Subject: Delivery robot with its own cart

Hello,

We make equipment for small shops, clinics and offices and sell it through dealers. Their staff walk back and forth all day with cartons. We'd like a small indoor robot that couples itself to a cart, tows it to the next room and leaves it there. Please design the robot and its base cart as a set. We expect to sell 1,500 sets a year, as a mid-priced product: cost matters, but so does reliability.

The cart carries 30 kg on a flat surface with at least 270 by 320 mm free, no higher than 170 mm, so that nobody lifts far. Staff also push it by hand, so it needs a handle between 650 and 850 mm up. The coupled set must turn round in a passage 600 mm wide. One person carries the empty set up a step, so it may weigh 15 kg at most.

With a full load it should keep up 0.7 m/s and work for four hours, then go to a charger that we are developing separately. Floors are level, hard and mopped daily, with door strips that stand up to 1 mm proud. Some sites have open stairs, and it must not go over the edge in either direction. It has to be quiet enough for a waiting room.

People will grab the cart, so the coupling must take a 200 N pull. A power failure must not let the cart go, yet staff must be able to free it by hand without tools. Anyone must be able to stop the robot while the cart is attached.

Our dealers do the repairs with ordinary hand tools and replacement units. Processes and suppliers are up to you.

Regards

**Design reasoning**

## What the brief asks of the machine

The 600 mm passage and the 170 mm loading height decide the layout. The set is estimated at 13.5 kg, 10 for the robot and 3.5 for the cart, so 43.5 kg moves when loaded.

- Rolling at 2%: 43.5 × 9.81 × 0.02 = 8.5 N.
- Gaining speed at 0.5 m/s²: 22 N more, about 30 N in all.
- A grabbed cart: 200 N level on the coupling.
- A 1 mm strip under one loaded cart axle (164 N, 46 mm wheels): 164 × 6.7/22 = 50 N from rest.

## Under the cart, without lifting it

| Choice | Option | At the brief's limits | Result |
|---|---|---|---|
| Place of the robot | In front, on a hitch | 300 mm robot + 270 mm deck, 320 wide: 650 mm across corners | Can't turn in 600 |
| | Under the deck | Sweeps 534 mm | Chosen |
| Hold on the cart | Pin raised by a solenoid, dropped by a spring | Power needed all the way | A power failure lets the cart go |
| | Pin raised by a spring, pulled down by a solenoid | Power only to dock and to let go, about 3 N; the cart's own casters carry the load | Chosen |
| Drive | Inline gearmotors | 67 mm between solenoid and tyre | Tight once bracket and shaft are in; gear noise |
| | Hub motors | Motor sits inside the wheel | Chosen |
| Rear support | Rigid caster | Can lift the tyres at a bump | Loses grip |
| | Sprung, 1 mm clear of the floor | Takes no weight off the tyres at rest | Chosen |

The pin stands over the middle of the drive axle, so robot and cart turn about one point. The farthest part is a cart caster swung outwards, 267 mm from the pin.

The deck's underside is at 140 mm and its top at 146. Below it the robot's shell is 100 mm high, the lidar turret 124 and the docking tower 122.

## Pulling: grip runs out before torque

Each wheel needs 30 × 0.045 / 2 = 0.68 Nm. The motor gives 0.8 Nm rated and 2 Nm for two seconds. At 0.8 m/s the wheel turns at 17.8 rad/s and the line back-EMF is √3 × 0.87/1.5 × 17.8 = 17.9 V. The winding adds about 1 V at steady rolling, so the speed holds even on a 21 V pack.

The cart pulls 127 mm above the floor. With the centre of mass about 30 mm ahead of the axle, the nose grows light at 98 × 30/127 = 23 N. The robot then leans back on the rear caster, whose spring gives 24 N at the wheel. At a friction of 0.6 the tyres slip near 45 N.

A shock of five times the 39 N wheel load acts 42 mm outside the motor bracket: 8.2 Nm, or about 80 MPa in the hollow M12 axle.

## A coupling that holds without power

A spring pushes a 16 mm steel pin 13 mm into the cart's socket, and a solenoid pulls it down 15 mm. Losing power therefore keeps the cart coupled. The solenoid starts with 16 N, an estimated 10 N warm on a low pack. The pin needs about 3 N, or an estimated 8.5 N with the cart leaning on it.

The plunger hangs loosely on a cross pin, so only the acetal sleeve takes towing load. With 200 N near the pin's tip, its hollow part sees about 18 MPa.

A vee on the socket stops the tower with the pin under the bore. Two rails under the deck close to 1.2 mm a side at the robot's tail and turn the cart with it. A tag and two Hall sensors confirm the coupling.

## Stopping, and seeing the floor

Braking loads the front caster and lightens the tyres, which then hold about 32 N. From 0.8 m/s the set stops in 0.64 / (2 × 32/43.5) = roughly 0.4 m. The drop sensors lead the trailing front caster's contact by only 71 mm, so with a full load they suffice to about 0.3 m/s, and only for the robot's own width. At full speed, and for the wider cart, the forward depth sensor must find the edge. Two tail sensors watch astern, where the robot backs at 0.2 m/s.

The stop button cuts the drives, and relays short the motors.

## Pieces and processes

At 1,500 sets, moulds pay for the shaped covers. Flat and bent steel is cut by laser, which needs no press tools.

| Pieces | Material | Process and what it asks |
|---|---|---|
| Top shell, tub, arches, fascias | PC-ABS | Moulded; mostly 2.5 mm walls, draft; slides for the shell's two openings |
| Turret cap, light ring | PC | Moulded |
| Chassis, 4.76 mm | S235 steel, zinc | Laser, bent ears, tapped |
| Motor and caster brackets, bridge, arm, strap | DC01 steel, zinc | Laser, bent except for the flat bridge; holes clear of bends |
| Axle; wheel rim | 11SMnPb30; S235 | Turned; the steel rim also carries magnetic flux |
| Hub covers, dock housing | Aluminium 6061 | Turned |
| Dock pin; sleeve | Stainless 303; acetal | Turned |
| Tyres | EPDM | Moulded, bonded |
| Cart deck, 6.35 mm | Aluminium 5052, powder | Laser; 300 N spread over the 336 mm between the legs gives about 7 MPa |
| Cart socket; rails | PA6-GF30; acetal | Moulded; laser |
| Legs, plugs; handle tubes | Aluminium 6061; stainless 304 | Turned; sawn |

Bought: motor stators and rotors, 6802 bearings, solenoid, lidar, cameras, sensors, casters, computer module and a 25.2 V, 7 Ah battery.

## Leads, assembly and repair

Motor leads leave through the 6 mm bore of each axle. The shell's leads have loops, so it can be raised before they are unplugged.

Caster units and fascias go on the chassis first, then the wheel units, arches and docking unit. Battery, boards and lidar follow, then the tub from below and the shell from above. The solenoid is wider than the bridge's hole, so it enters the docking unit last, from below.

Six screws from below free the shell. The power board sits on the battery strap, so changing the battery means lifting both.

## Check against the brief

| Target | Verdict |
|---|---|
| 30 kg; 270 × 320 mm free | Met: about 300 × 360 mm ahead of the handle, about 7 MPa in a deck that yields near 190, and 33.5/4 = 8.4 kg on each of four casters rated 25 kg |
| Deck up to 170 mm; handle 650–850 mm | Met: 146 and 744 mm |
| Turn in 600 mm | Met: 534 mm, or about 545 mm once the cart's legs stand wider |
| Up to 15 kg | To be weighed: 13.5 kg by estimate, without the changes listed below; lifted by its handle, the cart comes off the pin, so robot and cart go up the step one after the other, and we have yet to ask you whether that will do |
| 0.7 m/s loaded | Met by calculation for the drive: 0.8 m/s; the watch for open stairs may hold the set below 0.7 |
| Four hours | To be tested; 176 Wh allows 44 W on average, of which rolling takes 8.5 N × 0.8 m/s = 7 W |
| 1 mm door strips | Met rolling; missed from rest at full load (50 N needed, 45 N of grip), so the controller then backs the set off and takes a run: at 0.2 m/s, 43.5 × 0.2²/2 = 0.87 J against 164 N × 1 mm = 0.16 J of lift |
| Open stairs | Missed: at speed and across the cart's width all depends on the depth sensor; sensors like the tail's must also watch from the nose's corners, and their openings in the shell, their view of the floor and their inputs on the controller have to be worked out, then tested; the controller lets the set go no faster than it can stop on the floor it sees, which may cost the 0.7 m/s |
| 200 N on the coupling | Met for a level pull at the socket: about 18 MPa in the pin, which yields at 190 or more, and 200/(16 × 2) = 6 MPa on average in the socket's throat, of a plastic good for about 100; missed at the handle, where a hard pull can tip the cart instead: while the robot is coupled its poles must fold back at the deck first and stop it, at a pull to be found by test with light and full loads; for use by hand they must lock upright; hinge, lock and switch have to be worked out |
| Holds without power | Met: the spring lifts with 0.13 N/mm × 25 mm = 3.3 N, and pin and plunger weigh about 1.1 N |
| Freed by hand | Met only with the deck cleared: then the cart lifts off the pin, or a finger slimmer than 17 mm pushes it down; missed for a loaded cart: a pull at the robot's nose must draw the pin down by cable, whose path and hold on the pin have to be worked out, with a force still to be tested |
| Stop with cart attached | Missed for anyone who can't reach down on the move: the button is 13 mm clear of the deck, but small and only 100 mm up; a large one must go on the cart's handle, its circuit closed through sprung contacts at the docking vee, which the tower leaves by (17.2 − 16)/2 = 0.6 mm under tow; contacts, lead and circuit have to be worked out, and their reliability has to be tested |
| Quiet; mopped floors | To be tested |
| Charging | Contacts fitted; to be tested with the charger |
| Dealer repair | Met with hexagon keys, spanners and a cross-head screwdriver; bonded wheel parts and turret are changed as units |
| Mid-priced; reliable | Not costed: moulds and bought parts have to be priced for 1,500 sets a year; life isn't shown, and needs an endurance run of drives, casters and coupling |

Other trade-offs:

- There is no parking brake, so the robot suits level floors only.
- A cart caster swung inwards leaves about 5 mm beside the robot, which may brush it on entry, as the rails let it stray 12 mm. The cart's legs must therefore move out by at least 7 mm a side, which widens the sweep to about 545 mm.
- Each turret post hides about 10 degrees of the lidar's view. The computer has to fill these gaps from earlier scans, which is still to be proved on the move.

Five changes named above aren't in the model that follows yet: the sensors at the nose's corners, the folding poles, the release cable, the stop button on the handle and the wider stance of the cart's legs. We can't release the set to you until all five are in place and tested, and the run at door strips is tested too.

design.py (build123d, millimetres) builds the pieces and their assembly, and ends with product, the parts list, where each made piece names the folder of its shop programs. Its other words: bodies: what moves as one, the first standing still; joins: how the copies of a body hold; joints: a tree, each at 0 in the pose drawn; after: joints that move first; stops: copies that meet at the end of a range; rolls: how it runs on the floor; springs: their two ends; cables: drawn only; order: each copy with the way it comes from, and how far; show: about six seconds of the product at work; comes_out: pulls right out; along: threaded on before the wire is fixed; carries: the load of its use; yearly: how many are made in a year; spec: the ratings, loads, sizes and flows of such a product; drives: what moves each axis; tools: tool points with their payload. Part 1 of 3:

FILE: design.py
"""+X is forward; the origin lies on the floor between the drive wheels."""
import math
from functools import cache

from build123d import *


# ---------------------------------------------------------------- body skin
NOSE, TAIL, HALF_W, RIM_Z, RIM_R = 237, -150, 120, 21, 50  # plan of the shell at its lower rim
TOP_NOSE, TOP_TAIL, TOP_HALF_W, TOP_Z, TOP_R = 209, -146, 116, 100, 42  # plan at the deck
EDGE_R, WALL = 5, 2.5
CEILING = TOP_Z - WALL
ROOT_R = WALL / 2  # inside corners between moulded walls
NOSE_LEAN = (NOSE - TOP_NOSE) / (TOP_Z - RIM_Z)
TAIL_LEAN = (TOP_TAIL - TAIL) / (TOP_Z - RIM_Z)
FRONT_MOUTH = (148, 38, 67)  # width, height and middle height of the sensor recess
REAR_MOUTH = (120, 54, 59)
MOUTH_R, MOUTH_BEVEL = 4, 1.8
BUTTON_AT, BUTTON_D, BUTTON_BEZEL, BUTTON_SEAT, BUTTON_L = (179, 67), 8, 10.5, 0.8, 16  # power and stop, on the part of the deck that the coupled cart leaves open
MIC_AT, MIC_SIZE, MIC_PITCH, MIC_PORT = (66, 52), (18, 24), 8, 2.5
MIC_PORTS = [(MIC_AT[0], MIC_AT[1] + k * MIC_PITCH) for k in (-1, 0, 1)]
RIB, RIB_H, SHELL_RIB_H = 1.4, 3, 2.2
SHELL_RIBS_X, SHELL_RIBS_Y, SHELL_RIB_SPAN = (-95, -45, 45, 100), (-34, 34), 170
TOWERS = [(x, s * y) for x, y in ((-129, 85), (62, 104), (188, 86)) for s in (1, -1)]
TOWER_Z = 84
PILOT_29, PILOT_22, CLEAR_M25, CLEAR_M3, CLEAR_M4, CLEAR_M6 = 2.3, 1.8, 2.9, 3.4, 4.5, 6.6
SUNK_HEAD, CLINCH_HOLE = 13.44, 5.4  # ISO 10642 M6; self-clinching nut M4
PITCH = {2.5: 0.45, 3: 0.5, 4: 0.7, 6: 1, 8: 1.25}

# ---------------------------------------------------------------- tub and chassis
TUB_Z, TUB_TOP, TUB_NOSE, TUB_TAIL, TUB_HALF_W, TUB_R = 10, 25, 232.5, -147, 117, 47
TUB_FLOOR = TUB_Z + WALL
TUB_RAMP_X, TUB_RAMP, TUB_RAMP_R = -90, 6, 100  # the floor rises under the tail, so that it clears the ground up to 6.2 degrees of pitch
TUB_SCREWS = [(x, s * y) for x, y in ((-80, 92), (0, 32), (130, 92)) for s in (1, -1)]
TUB_RIBS_X, TUB_RIBS_Y = (-53, 53, 97), (-37, 37)
LIMITER_D, LIMITER_BORE, LIMITER_FLANGE = 6.5, 4.8, (8.8, 0.8)  # steel sleeves that take the screws' clamping force off the plastic; ISO 273 coarse, for the scatter of the tub's shrinkage
WELL_L, WELL_Y0, WELL_Y1, CASTER_WELL, CASTER_COLLAR_Z = 76, 63, 114, 58, 40
ARCH_R, ARCH_T, ARCH_Y, ARCH_EDGE_Y, ARCH_SKIRT, ARCH_SCREW = 48, 2, 82, 113.5, 7, (59, 88.5)
ARCH_SPLAY, ARCH_FOOT_W, ARCH_BAY = 3, 12, 105.5  # the lean of its legs, along which the mould's halves shut; its feet; its opening in the chassis
VENTS, VENT_D = [(-73, 58), (-73, -58)], 28  # air to the computer on the left, sound on the right; inboard of the tyres' tracks
DROPS = [(218, s * 81, 90 + s * 20) for s in (1, -1)]  # x, y and angle, in the nose's corners
DROP_PITCH, DROP_SEAT = 31, 20.5
PLATE, BEND_R = 3.04, 3  # 11 gauge steel
CHASSIS_Z, CHASSIS_T, CHASSIS_R = 16, 4.76, 6.2
CHASSIS_TOP = CHASSIS_Z + CHASSIS_T
CHASSIS_FRONT, CHASSIS_REAR, CHASSIS_HALF_W = 181, -119.5, 110
EAR_TOP, EAR_W, EAR_SCREWS_Z, FRONT_EAR_Y, REAR_EAR_Y = 89, 26, (37, 82), 60, 49

# ---------------------------------------------------------------- hub motors; z runs outward from the bracket
WHEEL_D, WHEEL_W, TRACK = 90, 25, 200
BRACKET_Y, BRACKET_L, BRACKET_FLANGE, BRACKET_TOP, BRACKET_HOLE_Y = 58, 72, 19, 66, 47.5
BRACKET_SCREWS_X, BRACKET_DOWELS_X, BRIDGE_SCREWS_X = (-28, -9, 9, 28), (-18.5, 18.5), (-24, 24)
BRIDGE_TOP = BRACKET_TOP + PLATE
BEARING_D, BEARING_OD, BEARING_W, WAVE = 15, 24, 5, 0.5  # 6802
MOTOR_MID, MOTOR_HALF = 30.5, 22.5
COVER_D, COVER_FLANGE, COVER_DISC, COVER_BOSS, COVER_BOSS_D, COVER_LIP, COVER_HOLE = 81.6, 2.5, 4.5, 7.5, 30, 2, 21
COVER_PCD, COVER_SCREWS = 76, 6
RIM_D, RIM_SHOULDER_D, RIM_BORE, RIM_TAP, RIM_DRILL = 82, 84, 70, 6.5, 8.5
RIM_L = 2 * (MOTOR_HALF - COVER_FLANGE)
RIM_AT = MOTOR_MID - RIM_L / 2
ARCH_WINDOW_R = RIM_SHOULDER_D / 2 + 1
TYRE_AT = TRACK / 2 - WHEEL_W / 2 - BRACKET_Y
STATOR_D, STACK, STATOR_BORE, STATOR_FLAT, SLOTS, POLES = 63, 27, 17, 7.5, 18, 20
YOKE_R, TOOTH_W, TOOTH_TIP, SLOT_MOUTH, AIR_GAP, MAGNET_T, MAGNET_GAP = 16, 4, 1.5, 1.8, 0.5, 2, 1.5
WINDING_R, WINDING_L, WINDING_END, NEEDLE_GAP = 16.5, 13, 3.5, 0.8  # a coil's foot, its length along the tooth, its rise over the stack, and the gap to the next
TURNS, WIRE_D, MOTOR_OHMS, MOTOR_KT, MOTOR_AMPS = 60, 0.475, 4.9, 0.87, 2.4  # on each tooth; in star, lead to lead at 20 C; Nm for each A of the phase current's crest; the crest's limit
RATED_NM, PEAK_NM = 0.8, 2
INNER_BEARING_AT = MOTOR_MID - MOTOR_HALF + COVER_LIP
OUTER_BEARING_AT = MOTOR_MID + MOTOR_HALF - COVER_LIP - BEARING_W
WAVE_AT = OUTER_BEARING_AT - WAVE
JOURNAL, SEAT, SPACER_D = BEARING_D - 0.02, BEARING_OD + 0.02, 17.6  # the turning rings are bonded in: a light press would let go in warm aluminium
AXLE_THREAD, AXLE_TAIL, AXLE_FLAT, AXLE_COLLAR, AXLE_BORE, AXLE_BORE_TO = 12, 19, 5, 20, 6, 39
AXLE_END = OUTER_BEARING_AT + BEARING_W + 1
AXLE_WINDOW, AXLE_MOUTH = (29.5, 44.5, 5), 0.6  # from, to, width: the phase leads go in here; chamfer where they leave
STATOR_RECESS, LEAD_NOTCH = (13, 5), 3.6  # radius and depth: from the windings the leads lie in a notch of the yoke, and cross the recess to the window
LEAD_AT = 42  # they are bedded there in silicone, 2 clear of the turning cover
CODE_RING_D, CODE_RING_BORE, CODE_RING_H, CODE_RING_SEAT = 34, 25, 7, 0.5
ENCODER_SIZE, ENCODER_Y, ENCODER_HOLES, ENCODER_SPACER, ENCODER_NOTCH = (48, 22), 20.2, [(-20, -7.5), (20, -7.5)], 2, CODE_RING_D + 1.6
ENCODER_CHIP = (0, CODE_RING_D / 2 + 3.3 - ENCODER_Y)  # beside the ring's rim, in 70 mT radial and 60 mT tangential; it reads the motor's electrical angle

# ---------------------------------------------------------------- docking unit
# Coupled, the robot can rise 13 against the cart before the socket meets the floor of the tower's well, and sink 11.5 before the pin's flank leaves the socket.
# As it rises, the pin passes through the deck's release hole, and yields on its spring to a load that lies there.
PIN_D, PIN_TOP, PIN_FOOT, STROKE = 16, 139, 84, 15
PIN_COLLAR_D, PIN_COLLAR_Z, PIN_POCKET_D, PIN_POCKET_Z = 21, (87, 89), 13.5, 103
LINK_Z, LINK_D, LINK_L, LINK_BORE, LINK_BORE_Z, TANG_D, TANG_EYE = 107, 2, 14, 7, 112, 5, 2.6  # the plunger hangs loose on a cross pin, so only the sleeve guides the pin
DOCK_FOOT, DOCK_FLANGE_Z, DOCK_SHOULDER_Z, DOCK_LIP_Z, DOCK_WELL_Z, DOCK_TOP = 62, 74, 96, 111.5, 113, 122
DOCK_D, DOCK_BARREL_D, DOCK_FLANGE_D, DOCK_BORE, DOCK_MOUTH, DOCK_WELL_D, DOCK_FLAT, DOCK_CHAMFER = 34, 42, 62, 22, 17, 28, 17.5, 1
DOCK_THREAD, DOCK_PITCH, DOCK_TAP, DOCK_DRILL = 24, 1, 8, 12
DOCK_SCREWS = [(26, 0), (0, 26), (-26, 0), (0, -26)]
WIPER_D, WIPER_BORE, WIPER_T, BUFFER_T = 20, PIN_D - 0.05, 2, 2
SLEEVE_TOP = DOCK_LIP_Z - WIPER_T
SLEEVE_L = SLEEVE_TOP - PIN_COLLAR_Z[1]
# The solenoid starts the pin down with 16 N, or 10 N when warm on a low pack. Spring and wiper resist with 3 N, or 8.5 N while the loaded cart leans on the pin on a 1:50 fall.
SOLENOID_D, SOLENOID_L, SOLENOID_BASE, PLUNGER_D, PLUNGER_L, PLUNGER_CONE, PLUNGER_TIP = 40, 48, 3, 11, 69, 15, 3
SOLENOID_NOSE_Z = PIN_FOOT - STROKE - BUFFER_T
PIN_SPRING = dict(wire=0.8, outer=13, active_coils=15, free_length=61, fitted_length=PIN_POCKET_Z - SOLENOID_NOSE_Z)
HALL_SIZE, HALL_Z, HALL_HOLES, HALL_TAP, HALL_DRILL = (44, 20), 85, [(-8, 0), (8, 0)], 4.5, 6
HALL_CHIPS = [(0, 5), (0, -7)]  # linear sensors: the magnet stands between them with the pin up, and under both with the pin down
TAG_X, TAG_D, TAG_T = -42, 22, 0.8  # the cart's tag stands over the reader when the pin is under the socket
READER_SIZE, READER_HOLES, READER_SPACER = (32, 48), [(11.5, -20), (11.5, 20)], 24

# ---------------------------------------------------------------- support casters
FRONT_CASTER_X, REAR_CASTER_X, CASTER_D, CASTER_W, CASTER_TRAIL, FORK_TOP, CASTER_TOP, STEM_D, STEM_L = 158, -107, 32, 12, 11, 38, 43, 8, 15
FOOT_L, FOOT_HOLE = 24, 17
FRONT_HAT = dict(length=46, half=46, under=CASTER_TOP, screws=(-14, 14))
REAR_HAT = dict(length=26, half=35, under=77, screws=(-7, 7))
# The rear caster trails on a sprung arm, and hangs just clear of the floor: it takes no weight off the tyres, and props the tail against 45 N of towing pull,
# near which the tyres slip. It rises 9 for the foot of a ramp or a sill; on its stop the robot has pitched 4.9 degrees, and the tub is still 2.5 off the floor.
ARM_L, ARM_BUMP, ARM_TAIL, PIVOT_Z, PIVOT_D, PIVOT_EAR, CASTER_HANG = 76, 5.9, 12.5, 35, 6, 7.5, 1
PIVOT_HOLE = PIVOT_D + 0.1  # in the bracket, with room for its plating
BUMPER_D, BUMPER_H = 16, 10
BUSH_D, BUSH_L, BUSH_FLANGE = 8, 4, (12, 1)
ARM_Z, ARM_HALF = CASTER_TOP + CASTER_HANG, REAR_HAT["half"] - PLATE - BUSH_FLANGE[1] - 0.26
HANGER_X, HANGER_L, HANGER_SLOT, HAT_ROOF, STOP_T = 21, 40, (6.5, 5), 35, 1.5  # the hanger screw sets the caster's height
CASTER_SPRING = dict(wire=1.5, outer=22, active_coils=8, free_length=73, fitted_length=round(REAR_HAT["under"] - ARM_Z - PLATE, 2))

# ---------------------------------------------------------------- battery and boards
BATTERY, BATTERY_X, PAD, PAD_R, PAD_T, PAD_GAP = (76, 156, 45), 88, (66, 110), 5, 3, 2.1
BATTERY_Z = CHASSIS_TOP + PAD_GAP
STRAP_T, STRAP_R, STRAP_HALF, STRAP_LIP, STRAP_FOOT, STRAP_SCREWS_X, STRAP_SCREWS_Y = 1.9, 2, 78.7, 14, 24, (-8, 24), 95
STRAP_Z = BATTERY_Z + BATTERY[2] + PAD_GAP
BOARD_T, WASHER_T = 1.6, 0.5
POWER_SIZE, POWER_AT = (80, 150), (82, 0, STRAP_Z + 8)
POWER_HOLES = [(x, y) for x in (-20, 20) for y in (-62, 0, 62)]
POWER_REAR = {"left encoder": 67, "left motor": 53, "computer": 37, "pin switches": 21, "left tail": 9, "right tail": -3, "solenoid": -16, "charge": -40,
              "right motor": -53, "right encoder": -67}
POWER_FRONT = {"left drop": 68, "battery": -48, "thermistor": -60, "right drop": -68}  # y of each socket along the rear and the front edge
POWER_BUTTON_X = -2  # the button's socket stands at the open left edge
COMPUTER_SIZE, COMPUTER_AT = (66, 69), (-86, 73.5, CHASSIS_Z + 12)
COMPUTER_HOLES = [(27, -29.5), (27, 29.5), (-27, 28.5), (-27, -7.5)]
COMPUTER_SOCKETS = {"power": (29, -16.5), "lidar": (29, -3), "front camera": (29, 8), "depth": (29, 19), "left aerial": (21.5, 5), "right aerial": (21.5, -5),
                    "rear camera": (-29, -18), "speaker": (-29, -28.5), "tag reader": (12, -30.5),
                    "ring": (-11, 30.5), "microphones": (12, 30.5)}  # the shell's two plugs stand at the open left edge
MODULE, MODULE_H, GAP_PAD, THERMAL_PAD_T = 30, 2.8, 1.2, 1.5
SINK_L, SINK_BASE, SINK_H, FIN, FIN_PITCH, FINS = 36, 3, 28, 1.6, 7, 8
SINK_HOLES = [(0, -3 * FIN_PITCH), (0, 3 * FIN_PITCH)]
SINK_Z = COMPUTER_AT[2] + BOARD_T + MODULE_H + GAP_PAD
SPEAKER_HOLES = [(-16, -16), (16, 16)]
AERIAL, AERIALS_Y, AERIAL_DEPTH = (40, 12), (45, -45), 12  # under the front fascia's sill
SADDLES, SADDLE_W = [(0, 45.5), (0, -45.5)], 24  # between the docking unit's flange and the encoder boards; clear width
CLIPS_X, CLIP_Y = (-32, 32, 88), 73  # hold the shell's leads to its ceiling

# ---------------------------------------------------------------- lidar and turret
LIDAR_X, TURRET_D, TURRET_TOP, CAP_Z, CAP_FLOOR, CAP_TOP = 156, 86, 124, 110, (113.6, 115), 121
DISC_D, DISC_T, DISC_LEDGE = 76, 3, 1.5
LIDAR_Z, LIDAR_BASE_D, LIDAR_BASE_H, LIDAR_HEAD_D, LIDAR_HEAD_H, SCAN_Z = 81, 62, 15.5, 56, 15, 105
LIDAR_HOLES = [(x, y) for x in (-16, 16) for y in (-35, 35)]
POST_R, POST_ANGLES = 36.5, (45, 225, 315, 135)  # the last post carries the lead
POSTS = [(POST_R * math.cos(math.radians(a)), POST_R * math.sin(math.radians(a))) for a in POST_ANGLES]
RING_BOARD_D, RING_PEG, RING_LEDS, RING_LED_R = 81, (0, -20), 12, 35.5

# ---------------------------------------------------------------- fascias; x across, y the height, z outward
FRONT_FACE, REAR_FACE, FASCIA_BOSS, FASCIA_PILOT, SENSOR_BOSS, FRAME_DRAFT = 203, -141, 7.5, 8.8, 6, 0.7
FRONT_EAR_X, REAR_EAR_X = FRONT_FACE - WALL - FASCIA_BOSS, REAR_FACE + WALL + FASCIA_BOSS
CAMERA_Z, CAMERA_PITCH, FRONT_BARREL, REAR_BARREL, LENS_WINDOW_D, WINDOW_T = 75, 24, 12.5, 3, 15, 1.5
LAMPS, LAMP_BARREL = [(s * 29, 78.5) for s in (-1, 1)], 11.5
DEPTH_Z, DEPTH_PITCH, DEPTH_WINDOW = 56, 54, (42, 11)
RECESS_RIBS = (-51, -24, 24, 51)
BROW_W, BROW_Z, BROW = 104, 64.5, 6  # the step over the depth window, which carries the lens and the lamps
CONTACT, CONTACT_T, CONTACTS = (26, 10), 1.21, [(-18, 42), (18, 42)]
LUG_AT, LUG_T, LUG_L = -WALL - 2.4, 0.8, 10  # ring terminals behind the contacts' nuts
TAIL_SENSORS, TAIL_SENSOR_PITCH, TAIL_SENSOR_EYE = [(s * 26, 70) for s in (-1, 1)], 22, (8, 10)  # they watch the floor behind the cart
LOUVRE_X, LOUVRE_Z, LOUVRE_W = 47, 64, 20

# ---------------------------------------------------------------- cart
CART_X, LEG_DX, LEG_DY, LEG_D, LEG_L, LEG_Z = -73.5, 297, 336, 17, 84, 56
DECK_T, DECK_MARGIN, SLOT, SLOT_X = 6.35, 12, (238, 6), 143.5
DECK_Z = LEG_Z + LEG_L
DECK_TOP = DECK_Z + DECK_T
LEGS = [(CART_X + i * LEG_DX / 2, j * LEG_DY / 2) for i in (1, -1) for j in (-1, 1)]  # the front pair first
LEG_TAP, LEG_DRILL = 17, 21
TWIN_D, TWIN_W, TWIN_HOOD, TWIN_TRAIL = 46, 8, 22, 16
RAIL_Z, RAIL_T, RAIL_W, RAIL_TIP_X = 85, 10, 22, 139.5
RAIL_Y, RAIL_WIDE_Y, RAIL_SEAT_X, RAIL_WIDE_X = 129, 140, (-103, -75), -15  # 1.2 of play a side at the robot's tail, 12 along the front half
RAIL_POST_X, RAIL_POST_D, RAIL_SPIGOT_D, RAIL_SPIGOT_L, RAIL_POST_TAP, RAIL_POST_DRILL = 95, 14, 10, RAIL_T + 0.2, 15, 19
RAIL_HOLES = [(RAIL_POST_X, RAIL_WIDE_Y), (-RAIL_POST_X, RAIL_Y)]
RAIL_POSTS = [(CART_X + x, j * y) for j in (1, -1) for x, y in RAIL_HOLES]
RAIL_POST_L = DECK_Z - RAIL_Z
SOCKET_D, SOCKET_H, SOCKET_T, SOCKET_BOSS_D, RELEASE_D = 70, 14, 3, 24, 20  # under the middle of the deck
SOCKET_BORE, SOCKET_THROAT, SOCKET_FLARE = 17.2, 2.5, 3  # the pin bears in a short throat, over which the bore opens so that the robot can pitch
SOCKET_HOLES = [(x, y) for x in (-19.5, 19.5) for y in (-19.5, 19.5)]
SOCKET_SCREWS = [(CART_X + x, y) for x, y in SOCKET_HOLES]
VEE_FOOT, VEE_T, VEE_HALF = 115.5, 3.4, 28  # the stop that the docking tower backs into
TUBE_D, TUBE_WALL, POLE_L, ELBOW = 19, 1.2, 283, 16
TUBE_BORE = TUBE_D - 2 * TUBE_WALL
PLUG_COLLAR, PLUG_L, PLUG_TAP = 2, 40, 21
JOINT_Z = DECK_TOP + POLE_L + 2 * PLUG_COLLAR
HANDLE_Z = JOINT_Z + PLUG_COLLAR + POLE_L + ELBOW
CROSS_L = LEG_DY - 2 * ELBOW
LOWER_CARTON, LOWER_CARTON_AT = (268, 400, 200), (-71, 4)
UPPER_CARTON, UPPER_CARTON_AT = (266, 363, 293), (-78, 20)
TAPE_W, TAPE_DROP = 48, 70

UP = (Align.CENTER, Align.CENTER, Align.MIN)
DOWN = (Align.CENTER, Align.CENTER, Align.MAX)
CUT = Mode.SUBTRACT


# ================================================================ sketches that several pieces share
def plan(z, tail, nose, half, radius):
    """A rounded plan outline at height z."""
    with BuildSketch(Plane.XY.offset(z)) as s:
        with Locations(((nose + tail) / 2, 0)):
            RectangleRounded(nose - tail, 2 * half, radius)
    return s.sketch


def half_section(points):
    """A section of (radius, z) points, to be revolved about Z."""
    with BuildSketch(Plane.XZ) as s:
        with BuildLine():
            Polyline(*points, close=True)
        make_face()
    return s.sketch


def folded(plane, points, t, r):
    """The section of a strip t thick that lies to the left of the points, with square bends of inside radius r."""
    ways = [(Vector(b) - Vector(a)).normalized() for a, b in zip(points, points[1:])]
    lefts = [Vector(-w.Y, w.X) * t for w in ways]
    other = [Vector(p) + n for p, n in zip(points, [lefts[0], *(a + b for a, b in zip(lefts, lefts[1:])), lefts[-1]])]
    with BuildSketch(plane) as s:
        with BuildLine():
            Polyline(*points, *other[::-1], close=True)
        make_face()
        for p, q, a, b in zip(points[1:], other[1:], ways, ways[1:]):
            inner, outer = (q, p) if a.cross(b).Z > 0 else (p, q)
            fillet(s.vertices().sort_by_distance(inner)[0], r)
            fillet(s.vertices().sort_by_distance(outer)[0], r + t)
    return s.sketch


def blind_thread(z, way, d, tapped, drilled):
    """Section points of a blind tapped hole that opens at z and runs the given way, from its mouth to the drill's point."""
    core = (d - PITCH[d]) / 2
    return [(d / 2, z), (d / 2, z + way * tapped), (core, z + way * tapped), (core, z + way * drilled), (0, z + way * (drilled + 0.6 * core))]


@cache
def tapped_hole(d, tapped, drilled):
    """The same hole as a cutter that points to -Z."""
    with BuildPart() as p:
        revolve(half_section([(0, 0), *blind_thread(0, -1, d, tapped, drilled)]), Axis.Z)
    return p.part


def chamfered(d, length, c=0.5):
    return [(d / 2 - c, 0), (d / 2, c), (d / 2, length - c), (d / 2 - c, length)]


def roots(edges, walls, floors):
    """Of those edges, the ones along which one of the walls stands on one of the floors."""
    skins = [Compound([face for shape in shapes for face in shape.faces()]) for shapes in (floors, walls)]
    return [e for e in edges if all(skin.distance_to(e @ 0.5) < 0.01 for skin in skins)]


def ring(outer, inner, height):
    with BuildPart() as p:
        with BuildSketch():
            Circle(outer / 2)
            Circle(inner / 2, mode=CUT)
        extrude(amount=height)
    return p.part


def flat_plate(size, t, radius, holes=(), d=0):
    with BuildPart() as p:
        with BuildSketch():
            RectangleRounded(*size, radius)
            if holes:
                with Locations(*holes):
                    Circle(d / 2, mode=CUT)
        extrude(amount=t)
    return p.part


def disc(d, t):
    with BuildPart() as p:
        Cylinder(d / 2, t, align=UP)
    return p.part


# ================================================================ skin
@cache
def skin(inset=0.0):
    """The body's outer shape, or the room that lies `inset` inside it."""
    def outline(z):
        f = (z - RIM_Z) / (TOP_Z - RIM_Z)
        tail, nose, half, radius = (a + (b - a) * f for a, b in zip((TAIL, NOSE, HALF_W, RIM_R), (TOP_TAIL, TOP_NOSE, TOP_HALF_W, TOP_R)))
        return plan(z, tail + inset, nose - inset * math.hypot(1, NOSE_LEAN), half - inset, radius - inset)

    with BuildPart() as p:
        loft([outline(RIM_Z - 2 * inset), outline(TOP_Z - inset)], ruled=True)
        fillet(p.edges().group_by(Axis.Z)[-1], EDGE_R - inset)
    return p.part


@cache
def mouth(size, start, reach):
    """An opening in the nose or the tail, which widens outward so that its slide draws."""
    width, height, middle = size
    with BuildPart() as p:
        with BuildSketch(Plane.YZ.offset(start)) as s:
            with Locations((0, middle)):
                RectangleRounded(width, height, MOUTH_R)
        extrude(s.sketch, abs(reach), dir=(math.copysign(1, reach), 0, 0), taper=-1)
    return p.part


@cache
def front_mouth():
    """The nose's opening, with the bevel that frames it."""
    width, height, middle = FRONT_MOUTH
    opening = mouth(FRONT_MOUTH, FRONT_FACE, 100)
    slant = math.hypot(1, NOSE_LEAN)
    with BuildPart() as p:
        add(opening)
        with BuildSketch(Plane((NOSE - NOSE_LEAN * (middle - RIM_Z) - MOUTH_BEVEL * slant, 0, middle), x_dir=(0, 1, 0), z_dir=(1, 0, NOSE_LEAN))):
            RectangleRounded(width, height * slant, MOUTH_R)
        extrude(amount=2 * MOUTH_BEVEL, taper=-45)
    return p.part


def make_top_shell():
    outer, room, mouths = skin(), skin(WALL), [front_mouth(), mouth(REAR_MOUTH, REAR_FACE, -100)]
    with BuildPart() as p:
        add(outer)
        add([room, *mouths], mode=CUT)
        with BuildSketch(Plane.XY.offset(CEILING)):  # ribs under the deck
            with Locations(*[(x, 0) for x in SHELL_RIBS_X]):
                Rectangle(RIB, SHELL_RIB_SPAN)
            with Locations(*[((SHELL_RIBS_X[0] + SHELL_RIBS_X[-1]) / 2, y) for y in SHELL_RIBS_Y]):
                Rectangle(SHELL_RIBS_X[-1] - SHELL_RIBS_X[0], RIB)
        extrude(amount=-SHELL_RIB_H)
        with Locations(*[(x, y, TOWER_Z) for x, y in TOWERS]):  # screw bosses
            Cone(3, 3.25, CEILING - TOWER_Z, align=UP)
            Cone(PILOT_29 / 2 + 0.05, PILOT_29 / 2 - 0.1, CEILING - TOWER_Z, align=UP, mode=CUT)
        with BuildSketch(Plane.XY.offset(TOP_Z)):  # raised rims round the turret and the docking tower
            for x, outside in ((LIDAR_X, TURRET_D / 2 - 1), (0, DOCK_D / 2 + 3)):
                with Locations((x, 0)):
                    Circle(outside)
                    Circle(outside - 2, mode=CUT)
        extrude(amount=2)
        fillet(p.edges().group_by(Axis.Z)[-1], 0.7)
        with BuildSketch(Plane.XY.offset(TOP_Z)):
            Circle(DOCK_D / 2 + 1)
            with Locations((LIDAR_X, 0)):
                Circle(LIDAR_HEAD_D / 2 + 2)
                with Locations(*POSTS):
                    Circle(CLEAR_M3 / 2)
                Rectangle(POST_R, 2, POST_ANGLES[3], align=(Align.MIN, Align.CENTER))  # the light ring's plug goes through the big hole, and its lead along this slot
            with Locations(*MIC_PORTS):
                Circle(MIC_PORT / 2)
            with Locations(BUTTON_AT):
                Circle(BUTTON_D / 2 + 0.1)
        extrude(amount=-WALL, mode=CUT)
        with Locations(*[(x, y, TOP_Z) for x, y in MIC_PORTS]):  # a dished port for each microphone
            Cone(MIC_PORT / 2 + 0.5, MIC_PORT / 2 + 2, 0.8, align=DOWN, mode=CUT)
        with Locations((*BUTTON_AT, TOP_Z)):  # seat of the button's bezel
            Cone(BUTTON_BEZEL / 2 + 0.2, BUTTON_BEZEL / 2 + 0.4, BUTTON_SEAT, align=DOWN, mode=CUT)
    return p.part


TAIL_RAMP = Plane(Pos(TUB_RAMP_X, 0, TUB_Z) * Rot(0, TUB_RAMP, 0))


@cache
def tub_body(inset=0.0):
    with BuildPart() as p:
        loft([plan(z, TUB_TAIL + i, TUB_NOSE - i, TUB_HALF_W - i, TUB_R - i) for z, i in ((TUB_Z + inset, inset + 0.4), (TUB_TOP + inset, inset))], ruled=True)
        split(bisect_by=TAIL_RAMP.offset(inset))
        fillet(p.edges().filter_by(Axis.Y).group_by(Axis.Z)[0].sort_by(Axis.X)[0], TUB_RAMP_R - inset)
        fillet(p.edges().filter_by(Axis.X).group_by(Axis.Z)[0], 4 - inset)  # runs on all round the floor
    return p.part


def tower_section(inset=0.0):
    """The hollow post through which a closing screw reaches the top shell."""
    return half_section([(0, TUB_Z + WALL / 2), (7.2 - inset, TUB_Z + WALL / 2), (6 - inset, TOWER_Z - inset), (0, TOWER_Z - inset)])


DROP_PLACES = [Pos(x, y) * Rot(0, 0, turn) for x, y, turn in DROPS]


def make_tub():
    outer, room = tub_body(), tub_body(WALL)
    with BuildPart() as tower:
        revolve(tower_section(), Axis.Z)
    wells = [(0, s * (WELL_Y0 + WELL_Y1) / 2) for s in (1, -1)]
    collars = ((FRONT_CASTER_X, CASTER_COLLAR_Z), (REAR_CASTER_X, CHASSIS_TOP))
    with BuildPart() as posts:
        for x, top in collars:  # splash walls round the casters
            with Locations((x, 0, TUB_FLOOR)):
                Cone(CASTER_WELL / 2 + 2.1, CASTER_WELL / 2 + 1.8, top - TUB_FLOOR, align=UP)
        with Locations(*TOWERS):
            add(tower.part)
        with Locations(*[(x, y, TUB_FLOOR) for x, y in TUB_SCREWS]):  # seats for the chassis, with the screw heads sunk in them
            Cone(7.5, 6.8, CHASSIS_Z - TUB_FLOOR, align=UP)
    with BuildPart() as p:
        add(outer)
        add(room, mode=CUT)
        add(posts.part)
        fillet(roots(p.edges(), [posts.part], [room]), ROOT_R)
        with BuildSketch(Plane.XY.offset(TUB_FLOOR)):  # floor ribs
            with Locations(*[(x, 0) for x in TUB_RIBS_X]):
                Rectangle(RIB, 2 * WELL_Y1 - 50)
            with Locations(*[((TUB_RIBS_X[0] + TUB_RIBS_X[-1]) / 2, y) for y in TUB_RIBS_Y]):
                Rectangle(TUB_RIBS_X[-1] - TUB_RIBS_X[0], RIB)
            with Locations(*wells):  # a tray under each arch, which drains through the well
                Rectangle(2 * TUB_RIBS_X[1] + RIB, WELL_Y1 - WELL_Y0 + 2 * RIB)
                Rectangle(2 * TUB_RIBS_X[1] - RIB, WELL_Y1 - WELL_Y0, mode=CUT)
        extrude(amount=RIB_H)
        for x, top in collars:
            with Locations((x, 0, TUB_FLOOR)):
                Cone(CASTER_WELL / 2, CASTER_WELL / 2 + 0.3, top - TUB_FLOOR, align=UP, mode=CUT)
        with BuildSketch(Plane.XY.offset(TUB_Z)):
            with Locations(*wells):
                RectangleRounded(WELL_L, WELL_Y1 - WELL_Y0, 2)
            with Locations((FRONT_CASTER_X, 0), (REAR_CASTER_X, 0)):
                Circle(CASTER_WELL / 2)
            with Locations(*VENTS):
                with GridLocations(5.5, 0, 6, 1):
                    SlotOverall(VENT_D, 2.5, rotation=90)
            with Locations(*DROP_PLACES):
                RectangleRounded(16, 7, 2)
        extrude(amount=WALL + RIB_H, mode=CUT)
        with Locations(*[(x, y, TUB_Z) for x, y in TOWERS]):
            Cone(5.2, 4, TOWER_Z - WALL - TUB_Z, align=UP, mode=CUT)
            Cylinder(CLEAR_M3 / 2, TOWER_Z, align=UP, mode=CUT)
        with Locations(*[(x, y, TUB_Z) for x, y in TUB_SCREWS]):
            Cone(5.2, 4.5, CHASSIS_Z - TUB_FLOOR, align=UP, mode=CUT)
            Cylinder(LIMITER_D / 2, CHASSIS_Z, align=UP, mode=CUT)
        with Locations(*[place * Pos(s * DROP_PITCH / 2, 0, TUB_FLOOR) for place in DROP_PLACES for s in (1, -1)]):
            Cone(3.15, 3, DROP_SEAT - TUB_FLOOR, align=UP)
            Cone(PILOT_29 / 2 - 0.05, PILOT_29 / 2 + 0.05, DROP_SEAT - TUB_FLOOR, align=UP, mode=CUT)
        split(bisect_by=TAIL_RAMP)  # the rear posts and splash wall end in the rising floor
    return p.part


def arch_section(r):
    """The outline within r of the axle, with legs that splay down to the chassis."""
    splay = math.radians(ARCH_SPLAY)
    x, z = r * math.cos(splay), WHEEL_D / 2 + r * math.sin(splay)
    foot = x + (z - CHASSIS_TOP) * math.tan(splay)
    with BuildSketch(Plane.XZ) as s:
        with BuildLine():
            Polyline((x, z), (foot, CHASSIS_TOP), (-foot, CHASSIS_TOP), (-x, z))
            ThreePointArc((-x, z), (0, WHEEL_D / 2 + r), (x, z))
        make_face()
    return s.sketch


def arch_room(r, y):
    """The room in that outline, from y to the arch's outer edge; its ends lean for draft."""
    with BuildPart() as p:
        extrude(arch_section(r), HALF_W, dir=(0, 1, 0))
        for at, normal in (((0, y, CHASSIS_TOP), (0, 1, -0.015)), ((0, ARCH_EDGE_Y, CHASSIS_TOP), (0, -1, -0.01))):
            split(bisect_by=Plane(origin=at, z_dir=normal))
    return p.part


def make_wheel_arch():
    """Keeps what the tyre throws out of the electronics' bay. Its wall runs 1 mm off the rim, and its skirt hangs in the tub's tray."""
    outer, room, opening = arch_room(ARCH_R + ARCH_T, ARCH_Y), arch_room(ARCH_R, ARCH_Y + ARCH_T), arch_room(ARCH_WINDOW_R, BRACKET_Y)
    (x, y), r, top = ARCH_SCREW, ARCH_T / 2, CHASSIS_TOP + WALL
    heel, toe = ARCH_R + ARCH_T - 0.5, x + 6.5
    lower = outer.bounding_box().max.X + r - 0.05  # where a foot's flat underside begins, and its flat top
    upper = lower - (WALL + r) * math.tan(math.radians(ARCH_SPLAY))
    with BuildPart() as p:
        add(outer)
        add([room, opening], mode=CUT)
        extrude(p.faces().group_by(Axis.Z)[0], ARCH_SKIRT, taper=1)
        for at, radius in ((ARCH_Y + ARCH_T, r), (ARCH_Y, r + ARCH_T)):  # the corner between band and side wall, inside and outside
            fillet([e for e in p.edges() if abs((e @ 0).X) > ARCH_R - 1 and abs((e @ 0).Y - at) < 0.5 and e.bounding_box().size.Z > 1], radius)
        with BuildSketch(Plane.XZ.offset(-y)):  # feet, rounded into the legs above and below
            with BuildLine():
                Polyline((lower, CHASSIS_TOP), (toe, CHASSIS_TOP), (toe, top), (upper, top))
                RadiusArc((upper, top), (upper - r, top + r), r)
                Polyline((upper - r, top + r), (heel, top + r), (heel, CHASSIS_TOP - r), (lower - r, CHASSIS_TOP - r))
                RadiusArc((lower - r, CHASSIS_TOP - r), (lower, CHASSIS_TOP), r)
            make_face()
            mirror(about=Plane.YZ)
        extrude(amount=ARCH_FOOT_W / 2, both=True)
        fillet([e for e in p.edges().filter_by(Axis.Z) if abs(e.center().X) > x], 4)
        with Locations((x, y, CHASSIS_TOP), (-x, y, CHASSIS_TOP)):
            Cylinder(LIMITER_D / 2, WALL, align=UP, mode=CUT)
    return p.part


def ear_screws(ear_y):
    """A fascia is screwed to the chassis' ears at its four corners."""
    return [(s * ear_y, z) for s in (1, -1) for z in EAR_SCREWS_Z]


def brow_block(inset=0.0):
    """The step in the front recess, or the room that lies `inset` inside it. Its top runs into the frame."""
    top = FRONT_MOUTH[2] + FRONT_MOUTH[1] / 2 + WALL - 0.5
    with BuildPart() as p:
        with BuildSketch(Plane.XY.offset(-inset)):
            with Locations((0, (BROW_Z + top) / 2)):
                RectangleRounded(BROW_W - 2 * inset, top - BROW_Z - 2 * inset, 3.5 - inset)
        extrude(amount=BROW, taper=2)
    return p.part


def fascia(size, depth, lean, ear_y, barrel, brow=0):
    """What both fascias have: a plate, a frame that meets the leaning shell (`depth` away at the rim's height), a camera barrel and bosses."""
    width, height, middle = size
    low, high = EAR_SCREWS_Z[0] - 9, middle + height / 2 + 4.5
    with BuildPart() as p:
        with BuildSketch(Plane.XY) as outside:
            with Locations((0, middle)):
                RectangleRounded(width + 2 * WALL, height + 2 * WALL, MOUTH_R + WALL)
        extrude(outside.sketch, depth, taper=FRAME_DRAFT)
        with BuildSketch(Plane.XY) as inside:
            with Locations((0, middle)):
                RectangleRounded(width, height, MOUTH_R)
        extrude(inside.sketch, depth, taper=-FRAME_DRAFT, mode=CUT)
        frame = split(bisect_by=Plane(origin=(0, RIM_Z, depth), z_dir=(0, lean, 1)), keep=Keep.BOTTOM)
        with BuildSketch():
            with Locations((0, (low + high) / 2)):
                RectangleRounded(width + 9, high - low, 6)
        plate = extrude(amount=-WALL)
        fillet(roots(p.edges(), [frame], [plate]), ROOT_R)
        if brow:
            add(brow_block())
            add(brow_block(WALL), mode=CUT)
        with Locations((0, CAMERA_Z, brow)):
            Cone(9.2, 9, barrel - brow, align=UP)
            Cone(6.2, 6.35, barrel - brow, align=UP, mode=CUT)
            Cylinder(6.2, WALL, align=DOWN, mode=CUT)
        with Locations((0, CAMERA_Z, barrel)):
            Cylinder(LENS_WINDOW_D / 2 + 0.1, WINDOW_T, align=DOWN, mode=CUT)
        with Locations(*[(x, z, -WALL) for x, z in ear_screws(ear_y)]):
            Cone(3, 3.15, FASCIA_BOSS, align=DOWN)
        with Locations(*[(x, z, -WALL - FASCIA_BOSS) for x, z in ear_screws(ear_y)]):
            Cone(PILOT_29 / 2 + 0.05, PILOT_29 / 2 - 0.05, FASCIA_PILOT, align=UP, mode=CUT)
        with Locations(*[(s * CAMERA_PITCH / 2, CAMERA_Z, brow - WALL) for s in (1, -1)]):
            Cone(2.35, 2.5, SENSOR_BOSS + brow, align=DOWN)
            Cone(PILOT_22 / 2 + 0.03, PILOT_22 / 2 - 0.04, SENSOR_BOSS + brow, align=DOWN, mode=CUT)
    return p.part


def make_front_fascia():
    blank = fascia(FRONT_MOUTH, NOSE - FRONT_FACE - WALL - 0.9, NOSE_LEAN, FRONT_EAR_Y, FRONT_BARREL, BROW)
    sill = FRONT_MOUTH[2] - FRONT_MOUTH[1] / 2
    with BuildPart() as p:
        add(blank)
        with BuildSketch():  # ribs that part the recess into panels
            with Locations(*[(x, sill) for x in RECESS_RIBS]):
                Rectangle(1.8, 3)
        extrude(amount=19, taper=0.7)
        with BuildSketch():
            with Locations(*[(x, sill - 0.5) for x in (RECESS_RIBS[0], RECESS_RIBS[-1])]):
                Rectangle(1.4, BROW_Z + 4 - sill, align=(Align.CENTER, Align.MIN))
        extrude(amount=1.5)
        with Locations(*[(x, z, BROW) for x, z in LAMPS]):
            Cone(5.7, 5.5, LAMP_BARREL - BROW, align=UP)
            Cone(4.02, 4.15, LAMP_BARREL - BROW, align=UP, mode=CUT)
            Cylinder(4.02, WALL, align=DOWN, mode=CUT)
        with BuildSketch():  # seat of the depth sensor's window
            with Locations((0, DEPTH_Z)):
                RectangleRounded(DEPTH_WINDOW[0] + 0.3, DEPTH_WINDOW[1] + 0.3, 2)
        extrude(amount=-1, mode=CUT)
        with BuildSketch():
            with Locations((0, DEPTH_Z)):
                RectangleRounded(DEPTH_WINDOW[0] - 4, DEPTH_WINDOW[1] - 4, 1)
        extrude(amount=-WALL, mode=CUT)
        with Locations(*[(s * DEPTH_PITCH / 2, DEPTH_Z, -WALL) for s in (1, -1)]):
            Cone(2.4, 2.5, SENSOR_BOSS, align=DOWN)
            Cone(PILOT_22 / 2 + 0.03, PILOT_22 / 2 - 0.04, SENSOR_BOSS, align=DOWN, mode=CUT)
    return p.part


TAIL_SENSOR_SCREWS = [(x, z + s * TAIL_SENSOR_PITCH / 2) for x, z in TAIL_SENSORS for s in (1, -1)]


def make_rear_fascia():
    blank = fascia(REAR_MOUTH, REAR_FACE - TAIL - WALL - 0.9, TAIL_LEAN, REAR_EAR_Y, REAR_BARREL)
    with BuildPart() as p:
        add(blank)
        with BuildSketch():  # beads that keep the charging contacts from turning
            with Locations(*CONTACTS):
                RectangleRounded(CONTACT[0] + 3, CONTACT[1] + 3, 3.5)
                RectangleRounded(CONTACT[0] + 0.4, CONTACT[1] + 0.4, 2.2, mode=CUT)
        extrude(amount=1)
        with BuildSketch():
            with Locations(*CONTACTS):
                Circle(CLEAR_M3 / 2)
            with Locations(*TAIL_SENSORS):
                RectangleRounded(TAIL_SENSOR_EYE[0] + 0.6, TAIL_SENSOR_EYE[1] + 0.6, 1.3)
            with Locations((0, LOUVRE_Z)):
                with GridLocations(2 * LOUVRE_X, 5, 2, 6):
                    SlotOverall(LOUVRE_W, 2.5)
        extrude(amount=-WALL, mode=CUT)
        with Locations(*[(x, z, -WALL) for x, z in TAIL_SENSOR_SCREWS]):
            Cone(2.4, 2.5, SENSOR_BOSS, align=DOWN)
            Cone(PILOT_22 / 2 + 0.03, PILOT_22 / 2 - 0.04, SENSOR_BOSS, align=DOWN, mode=CUT)
    return p.part


def make_lens_window():
    return disc(LENS_WINDOW_D, WINDOW_T)


def make_depth_window():
    return flat_plate(DEPTH_WINDOW, WINDOW_T, 2)


def make_charging_contact():
    return flat_plate(CONTACT, CONTACT_T, 2, [(0, 0)], 3)


# ================================================================ turret
def make_turret_cap():
    r, (under, floor) = TURRET_D / 2, CAP_FLOOR
    with BuildPart() as p:
        revolve(half_section([(0, under), (r - 2, under), (r - 1.9, CAP_Z), (r - 0.1, CAP_Z), (r, under), (r, floor), (r - 0.15, CAP_TOP), (r - 1.85, CAP_TOP), (r - 2, floor), (0, floor)]), Axis.Z)
        fillet(p.edges().filter_by(GeomType.CIRCLE).group_by(SortBy.RADIUS)[0], 0.4)
        with Locations(*[(x, y, TOP_Z) for x, y in POSTS]):
            Cone(2.9, 3.1, under - TOP_Z, align=UP)
        with Locations(*[(x, y, TOP_Z) for x, y in POSTS[:3]]):
            Cone(PILOT_29 / 2 + 0.05, PILOT_29 / 2 - 0.1, under - TOP_Z, align=UP, mode=CUT)
        with Locations((*POSTS[3], TOP_Z)):
            Cone(1.6, 1.45, floor - TOP_Z, align=UP, mode=CUT)
        with Locations((*RING_PEG, floor)):  # clocks the light board
            Cone(1.4, 1.3, 2.5, align=UP)
    return p.part


def make_light_ring():
    r, seat, foot = TURRET_D / 2 - 0.15, TURRET_TOP - DISC_T, CAP_FLOOR[1] + BOARD_T
    with BuildPart() as p:
        revolve(half_section([(DISC_D / 2 - 4, seat - DISC_LEDGE), (r - 3.6, seat - DISC_LEDGE), (r - 3.5, foot), (r - 1.95, foot), (r - 1.8, CAP_TOP), (r, CAP_TOP), (r - 0.05, TURRET_TOP),
                              (DISC_D / 2 + 0.2, TURRET_TOP), (DISC_D / 2 + 0.15, seat), (DISC_D / 2 - 4, seat)]), Axis.Z)
        fillet(p.edges().group_by(Axis.Z)[-1].sort_by(SortBy.LENGTH)[-1], 1)
    return p.part


def make_turret_disc():
    return disc(DISC_D, DISC_T)


def make_light_board():
    with BuildPart() as p:
        with BuildSketch():
            Circle(RING_BOARD_D / 2)
            with Locations(RING_PEG):
                Circle(1.6, mode=CUT)
        extrude(amount=BOARD_T)
    return p.part


# ================================================================ chassis and brackets
HAT_SCREWS = [(x0 + x, s * (hat["half"] + FOOT_HOLE)) for x0, hat in ((FRONT_CASTER_X, FRONT_HAT), (REAR_CASTER_X, REAR_HAT)) for x in hat["screws"] for s in (1, -1)]
STRAP_SCREWS = [(BATTERY_X + x, s * STRAP_SCREWS_Y) for x in STRAP_SCREWS_X for s in (1, -1)]

ARCH_SCREWS = [(i * ARCH_SCREW[0], j * ARCH_SCREW[1]) for j in (1, -1) for i in (1, -1)]
READER_POSTS = [(TAG_X + x, y) for x, y in READER_HOLES]
BRACKET_SCREWS = [(x, s * BRACKET_HOLE_Y) for x in BRACKET_SCREWS_X for s in (1, -1)]
BRIDGE_SCREWS = [(x, s * BRACKET_HOLE_Y) for x in BRIDGE_SCREWS_X for s in (1, -1)]
SPEAKER_SCREWS = [(VENTS[1][0] + x, VENTS[1][1] + y) for x, y in SPEAKER_HOLES]
COMPUTER_POSTS = [(COMPUTER_AT[0] + x, COMPUTER_AT[1] + y) for x, y in COMPUTER_HOLES]
POWER_POSTS = [(POWER_AT[0] + x, POWER_AT[1] + y) for x, y in POWER_HOLES]
LIDAR_POSTS = [(LIDAR_X + x, y) for x, y in LIDAR_HOLES]
ENCODER_SCREWS = [(x, WHEEL_D / 2 + ENCODER_Y + y) for x, y in ENCODER_HOLES]
DOWELS = [(x, s * BRACKET_HOLE_Y) for x in BRACKET_DOWELS_X for s in (1, -1)]
STANDOFF_D, DOWEL_SEAT, DOWEL_CLEAR = 4.2, 2.97, 3.2


def make_chassis():
    with BuildPart() as p:
        with BuildSketch(Plane.XY.offset(CHASSIS_Z)) as s:
            with Locations(((CHASSIS_FRONT + CHASSIS_REAR) / 2, 0)):
                Rectangle(CHASSIS_FRONT - CHASSIS_REAR, 2 * CHASSIS_HALF_W)
            fillet(s.vertices().group_by(Axis.X)[0], 10)
            with Locations((0, CHASSIS_HALF_W), (0, -CHASSIS_HALF_W)):  # wheels and their arches
                RectangleRounded(ARCH_BAY, 2 * (CHASSIS_HALF_W - WELL_Y0 + 2), 5, mode=CUT)
            with Locations(*[(x - 10, math.copysign(CHASSIS_HALF_W, y)) for x, y in TOWERS[2:4]]):  # the tub's middle posts
                RectangleRounded(37, 29, 5, mode=CUT)
            with Locations((CHASSIS_FRONT, CHASSIS_HALF_W), (CHASSIS_FRONT, -CHASSIS_HALF_W)):  # its front posts
                RectangleRounded(90, 66, 5, mode=CUT)
            with Locations((FRONT_CASTER_X + 20, 0), (REAR_CASTER_X - 20, 0)):
                SlotCenterToCenter(40, CASTER_WELL + 6, mode=CUT)
            with Locations(*VENTS):
                Circle(VENT_D / 2, mode=CUT)
            Circle(SOLENOID_D / 2 + 2, mode=CUT)
            for spots, d in ((TUB_SCREWS + HAT_SCREWS + STRAP_SCREWS + ARCH_SCREWS, 4), (SPEAKER_SCREWS, 3), (BRACKET_SCREWS, CLEAR_M4), (COMPUTER_POSTS, STANDOFF_D),
                             (DOWELS, DOWEL_CLEAR)):
                with Locations(*spots):
                    Circle(d / 2, mode=CUT)
        extrude(amount=CHASSIS_T)
        for side in (1, -1):  # ears for the fascias
            for y, line in ((FRONT_EAR_Y, [(CHASSIS_FRONT, CHASSIS_Z), (FRONT_EAR_X, CHASSIS_Z), (FRONT_EAR_X, EAR_TOP)]),
                            (REAR_EAR_Y, [(REAR_EAR_X, EAR_TOP), (REAR_EAR_X, CHASSIS_Z), (CHASSIS_REAR, CHASSIS_Z)])):
                extrude(folded(Plane.XZ.offset(side * y), line, CHASSIS_T, CHASSIS_R), EAR_W / 2, both=True)
        with Locations(*[(x, y, z) for x, ear_y in ((FRONT_EAR_X, FRONT_EAR_Y), (REAR_EAR_X, REAR_EAR_Y)) for y, z in ear_screws(ear_y)]):
            Cylinder(CLEAR_M3 / 2, 2 * CHASSIS_T, rotation=(0, 90, 0), mode=CUT)
    return p.part


def make_motor_bracket():
    toe = BRACKET_Y - BRACKET_FLANGE
    with BuildPart() as p:
        extrude(folded(Plane.YZ, [(toe, CHASSIS_TOP), (BRACKET_Y, CHASSIS_TOP), (BRACKET_Y, BRACKET_TOP), (toe, BRACKET_TOP)], PLATE, BEND_R), BRACKET_L / 2, both=True)
        with BuildSketch(Plane.XZ.offset(-BRACKET_Y)):  # the D-hole takes the motor's reaction torque
            with Locations((0, WHEEL_D / 2)):
                Circle(AXLE_THREAD / 2 + 0.1)
            with Locations((0, WHEEL_D / 2 + AXLE_FLAT + 0.1)):
                Rectangle(AXLE_THREAD, 3, align=(Align.CENTER, Align.MIN), mode=CUT)
            with Locations(*ENCODER_SCREWS):
                Circle(2.5 / 2)
        extrude(amount=PLATE, mode=CUT)
        for xs, z, d in ((BRACKET_SCREWS_X, CHASSIS_TOP, CLINCH_HOLE), (BRACKET_DOWELS_X, CHASSIS_TOP, DOWEL_SEAT), (BRIDGE_SCREWS_X, BRACKET_TOP - PLATE, CLINCH_HOLE)):
            with Locations(*[(x, BRACKET_HOLE_Y, z) for x in xs]):
                Cylinder(d / 2, PLATE, align=UP, mode=CUT)
    return p.part


def make_bridge():
    with BuildPart() as p:
        with BuildSketch():
            RectangleRounded(BRACKET_L, 2 * BRACKET_Y, 5)
            Circle(DOCK_D / 2 + 0.15, mode=CUT)
            for spots, d in ((BRIDGE_SCREWS, CLEAR_M4), (DOCK_SCREWS, CLINCH_HOLE), (READER_POSTS, 3)):
                with Locations(*spots):
                    Circle(d / 2, mode=CUT)
        extrude(amount=PLATE)
    return p.part


def pillar(d, length, lower, upper, tapped, drilled):
    """A turned post with a blind thread in each end."""
    with BuildPart() as p:
        revolve(half_section([*blind_thread(0, 1, lower, tapped, drilled)[::-1], *chamfered(d, length), *blind_thread(length, -1, upper, tapped, drilled)]), Axis.Z)
    return p.part


def hat(length, half, under, screws, reach=0):
    """A top-hat bracket that straddles a caster, drawn out forward by `reach`."""
    toe, inner = half + FOOT_L, half - PLATE
    with BuildPart() as p:
        extrude(folded(Plane.YZ.offset(-length / 2), [(-toe, CHASSIS_TOP), (-inner, CHASSIS_TOP), (-inner, under), (inner, under), (inner, CHASSIS_TOP), (toe, CHASSIS_TOP)], PLATE, BEND_R),
                length + reach, dir=(1, 0, 0))
        with Locations(*[(x, s * (half + FOOT_HOLE), CHASSIS_TOP) for x in screws for s in (1, -1)]):
            Cylinder(CLEAR_M4 / 2, PLATE, align=UP, mode=CUT)
    return p.part


def make_front_bracket():
    blank = hat(**FRONT_HAT)
    with BuildPart() as p:
        add(blank)
        with BuildSketch(Plane.XY.offset(FRONT_HAT["under"])):
            Circle(STEM_D / 2 + 0.2)
            with Locations(*[(x - FRONT_CASTER_X, y) for x, y in LIDAR_POSTS]):
                Circle(3 / 2)
        extrude(amount=PLATE, mode=CUT)
    return p.part


def make_rear_bracket():
    """Its roof seats the spring, the buffer and the hanger screw; its cheeks reach forward to the arm's pivot."""
    blank, foot, roof, low = hat(**REAR_HAT, reach=ARM_L), REAR_HAT["length"] / 2, REAR_HAT["under"], PIVOT_Z - PIVOT_EAR
    with BuildPart() as p:
        add(blank)
        with BuildSketch(Plane.XZ) as side:
            Polygon((-foot - 1, CHASSIS_Z), (foot, CHASSIS_Z), (foot, low), (ARM_L + PIVOT_EAR, low), (ARM_L + PIVOT_EAR, PIVOT_Z + PIVOT_EAR),
                    (HAT_ROOF, roof - 2 * BEND_R), (HAT_ROOF, roof + 2 * PLATE), (-foot - 1, roof + 2 * PLATE), align=None)
            fillet(side.vertices().group_by(Axis.X)[-1], 5)
            with Locations((ARM_L, PIVOT_Z)):
                Circle(PIVOT_HOLE / 2, mode=CUT)
        extrude(amount=CHASSIS_HALF_W, both=True, mode=Mode.INTERSECT)
        with BuildSketch(Plane.XY.offset(roof)):
            with Locations((HANGER_X + HANGER_SLOT[0] / 2, 0)):
                SlotCenterToCenter(*HANGER_SLOT)
        extrude(amount=PLATE, mode=CUT)
    return p.part


def make_caster_arm():
    """A channel at the pivot, which tapers to the caster's seat."""
    inner, flat, low, neck = ARM_HALF - PLATE, ARM_HALF - PLATE - BEND_R, PIVOT_Z - PIVOT_EAR, ARM_L - 20
    with BuildPart() as p:
        extrude(folded(Plane.YZ.offset(neck), [(-inner, low), (-inner, ARM_Z), (inner, ARM_Z), (inner, low)], PLATE, BEND_R), ARM_L + PIVOT_EAR - neck, dir=(1, 0, 0))
        fillet(p.edges().filter_by(Axis.Y).group_by(Axis.Z)[0], 5)
        with BuildSketch(Plane.XY.offset(ARM_Z)) as s:
            Polygon((-ARM_TAIL, -ARM_TAIL), (neck, 1 - flat), (neck, flat - 1), (-ARM_TAIL, ARM_TAIL), align=None)
            fillet(s.vertices().group_by(Axis.X)[0], 10)
            Circle(STEM_D / 2 + 0.2, mode=CUT)
            with Locations((HANGER_X, 0)):
                Circle(4 / 2, mode=CUT)
        extrude(amount=PLATE)
        with Locations((ARM_L, 0, PIVOT_Z)):
            Cylinder(BUSH_D / 2, 2 * ARM_HALF, rotation=(90, 0, 0), mode=CUT)
    return p.part


def coil(wire, outer, fitted_length, **_):
    return ring(outer, outer - 2 * wire, fitted_length)


def make_caster_spring():
    return coil(**CASTER_SPRING)


def make_battery_strap():
    toe, reach = STRAP_HALF + STRAP_FOOT, BATTERY[0] / 2 + 0.7
    with BuildPart() as p:
        extrude(folded(Plane.YZ, [(-toe, CHASSIS_TOP), (-STRAP_HALF, CHASSIS_TOP), (-STRAP_HALF, STRAP_Z), (STRAP_HALF, STRAP_Z), (STRAP_HALF, CHASSIS_TOP), (toe, CHASSIS_TOP)], STRAP_T, STRAP_R),
                BATTERY[0] / 2 - 3, both=True)
        with Locations(*[(-BATTERY[0] / 2, s * STRAP_HALF, CHASSIS_TOP) for s in (1, -1)]):  # the legs are cut back to pass the tub's posts
            Box(44, 2 * STRAP_FOOT + 10, 2 * (STRAP_Z - CHASSIS_TOP - STRAP_LIP), mode=CUT)
        extrude(folded(Plane.XZ, [(-reach, STRAP_Z - STRAP_LIP), (-reach, STRAP_Z), (reach, STRAP_Z), (reach, STRAP_Z - STRAP_LIP)], STRAP_T, STRAP_R), 30, both=True)
        with Locations(*[(x - BATTERY_X, y, CHASSIS_TOP) for x, y in STRAP_SCREWS]):
            Cylinder(CLEAR_M4 / 2, STRAP_T, align=UP, mode=CUT)
        with Locations(*[(x - BATTERY_X, y, STRAP_Z) for x, y in POWER_POSTS]):
            Cylinder(STANDOFF_D / 2, STRAP_T, align=UP, mode=CUT)
    return p.part


def make_battery_pad():
    return flat_plate(PAD, PAD_T, PAD_R)


# ================================================================ hub motor
STATOR_AT = MOTOR_MID - STACK / 2
AXLE_INBOARD = [(AXLE_THREAD / 2 - 0.7, -AXLE_TAIL), (AXLE_THREAD / 2, 0.7 - AXLE_TAIL), (AXLE_THREAD / 2, 1), (JOURNAL / 2 - 0.5, 1), (JOURNAL / 2, 1.5), (JOURNAL / 2, INNER_BEARING_AT + BEARING_W),
                (STATOR_BORE / 2, INNER_BEARING_AT + BEARING_W), (STATOR_BORE / 2, STATOR_AT - 1.5), (AXLE_COLLAR / 2, STATOR_AT - 1.5)]
AXLE_OUTBOARD = [(AXLE_COLLAR / 2, STATOR_AT), (STATOR_BORE / 2 - 0.02, STATOR_AT), (STATOR_BORE / 2 - 0.02, WAVE_AT - 0.3), (STATOR_BORE / 2 - 0.32, WAVE_AT),
                 (JOURNAL / 2, WAVE_AT), (JOURNAL / 2, AXLE_END - 0.5), (JOURNAL / 2 - 0.5, AXLE_END)]


def make_axle():
    start, end, width = AXLE_WINDOW
    with BuildPart() as p:
        revolve(half_section([(AXLE_BORE / 2, AXLE_MOUTH - AXLE_TAIL), (AXLE_BORE / 2 + AXLE_MOUTH, -AXLE_TAIL), *AXLE_INBOARD, *AXLE_OUTBOARD, (0, AXLE_END), (0, AXLE_BORE_TO + 0.3 * AXLE_BORE), (AXLE_BORE / 2, AXLE_BORE_TO)]), Axis.Z)
        for height, z0, z1 in ((AXLE_FLAT, -AXLE_TAIL, 1), (STATOR_FLAT, STATOR_AT, WAVE_AT)):  # flats for the bracket and the stator
            with Locations((0, height, z0)):
                Box(AXLE_COLLAR, 5, z1 - z0, align=(Align.CENTER, Align.MIN, Align.MIN), mode=CUT)
        with BuildSketch(Plane.XZ):
            with Locations((0, (start + end) / 2)):
                SlotOverall(end - start, width, rotation=90)
        extrude(amount=-AXLE_COLLAR, mode=CUT)
    return p.part


def make_axle_spacer():
    """The axle nut clamps bracket, spacer and inner ring against the axle's shoulder."""
    return ring(SPACER_D, BEARING_D + 0.1, INNER_BEARING_AT)


RIM_PROFILE = [(RIM_SHOULDER_D / 2 - 0.3, 0), (RIM_SHOULDER_D / 2, 0.3), (RIM_SHOULDER_D / 2, TYRE_AT - RIM_AT), (RIM_D / 2, TYRE_AT - RIM_AT), (RIM_D / 2, RIM_L - 0.3), (RIM_D / 2 - 0.3, RIM_L)]
COVER_HOLES = [(COVER_PCD / 2 * math.cos(2 * math.pi * k / COVER_SCREWS), COVER_PCD / 2 * math.sin(2 * math.pi * k / COVER_SCREWS)) for k in range(COVER_SCREWS)]
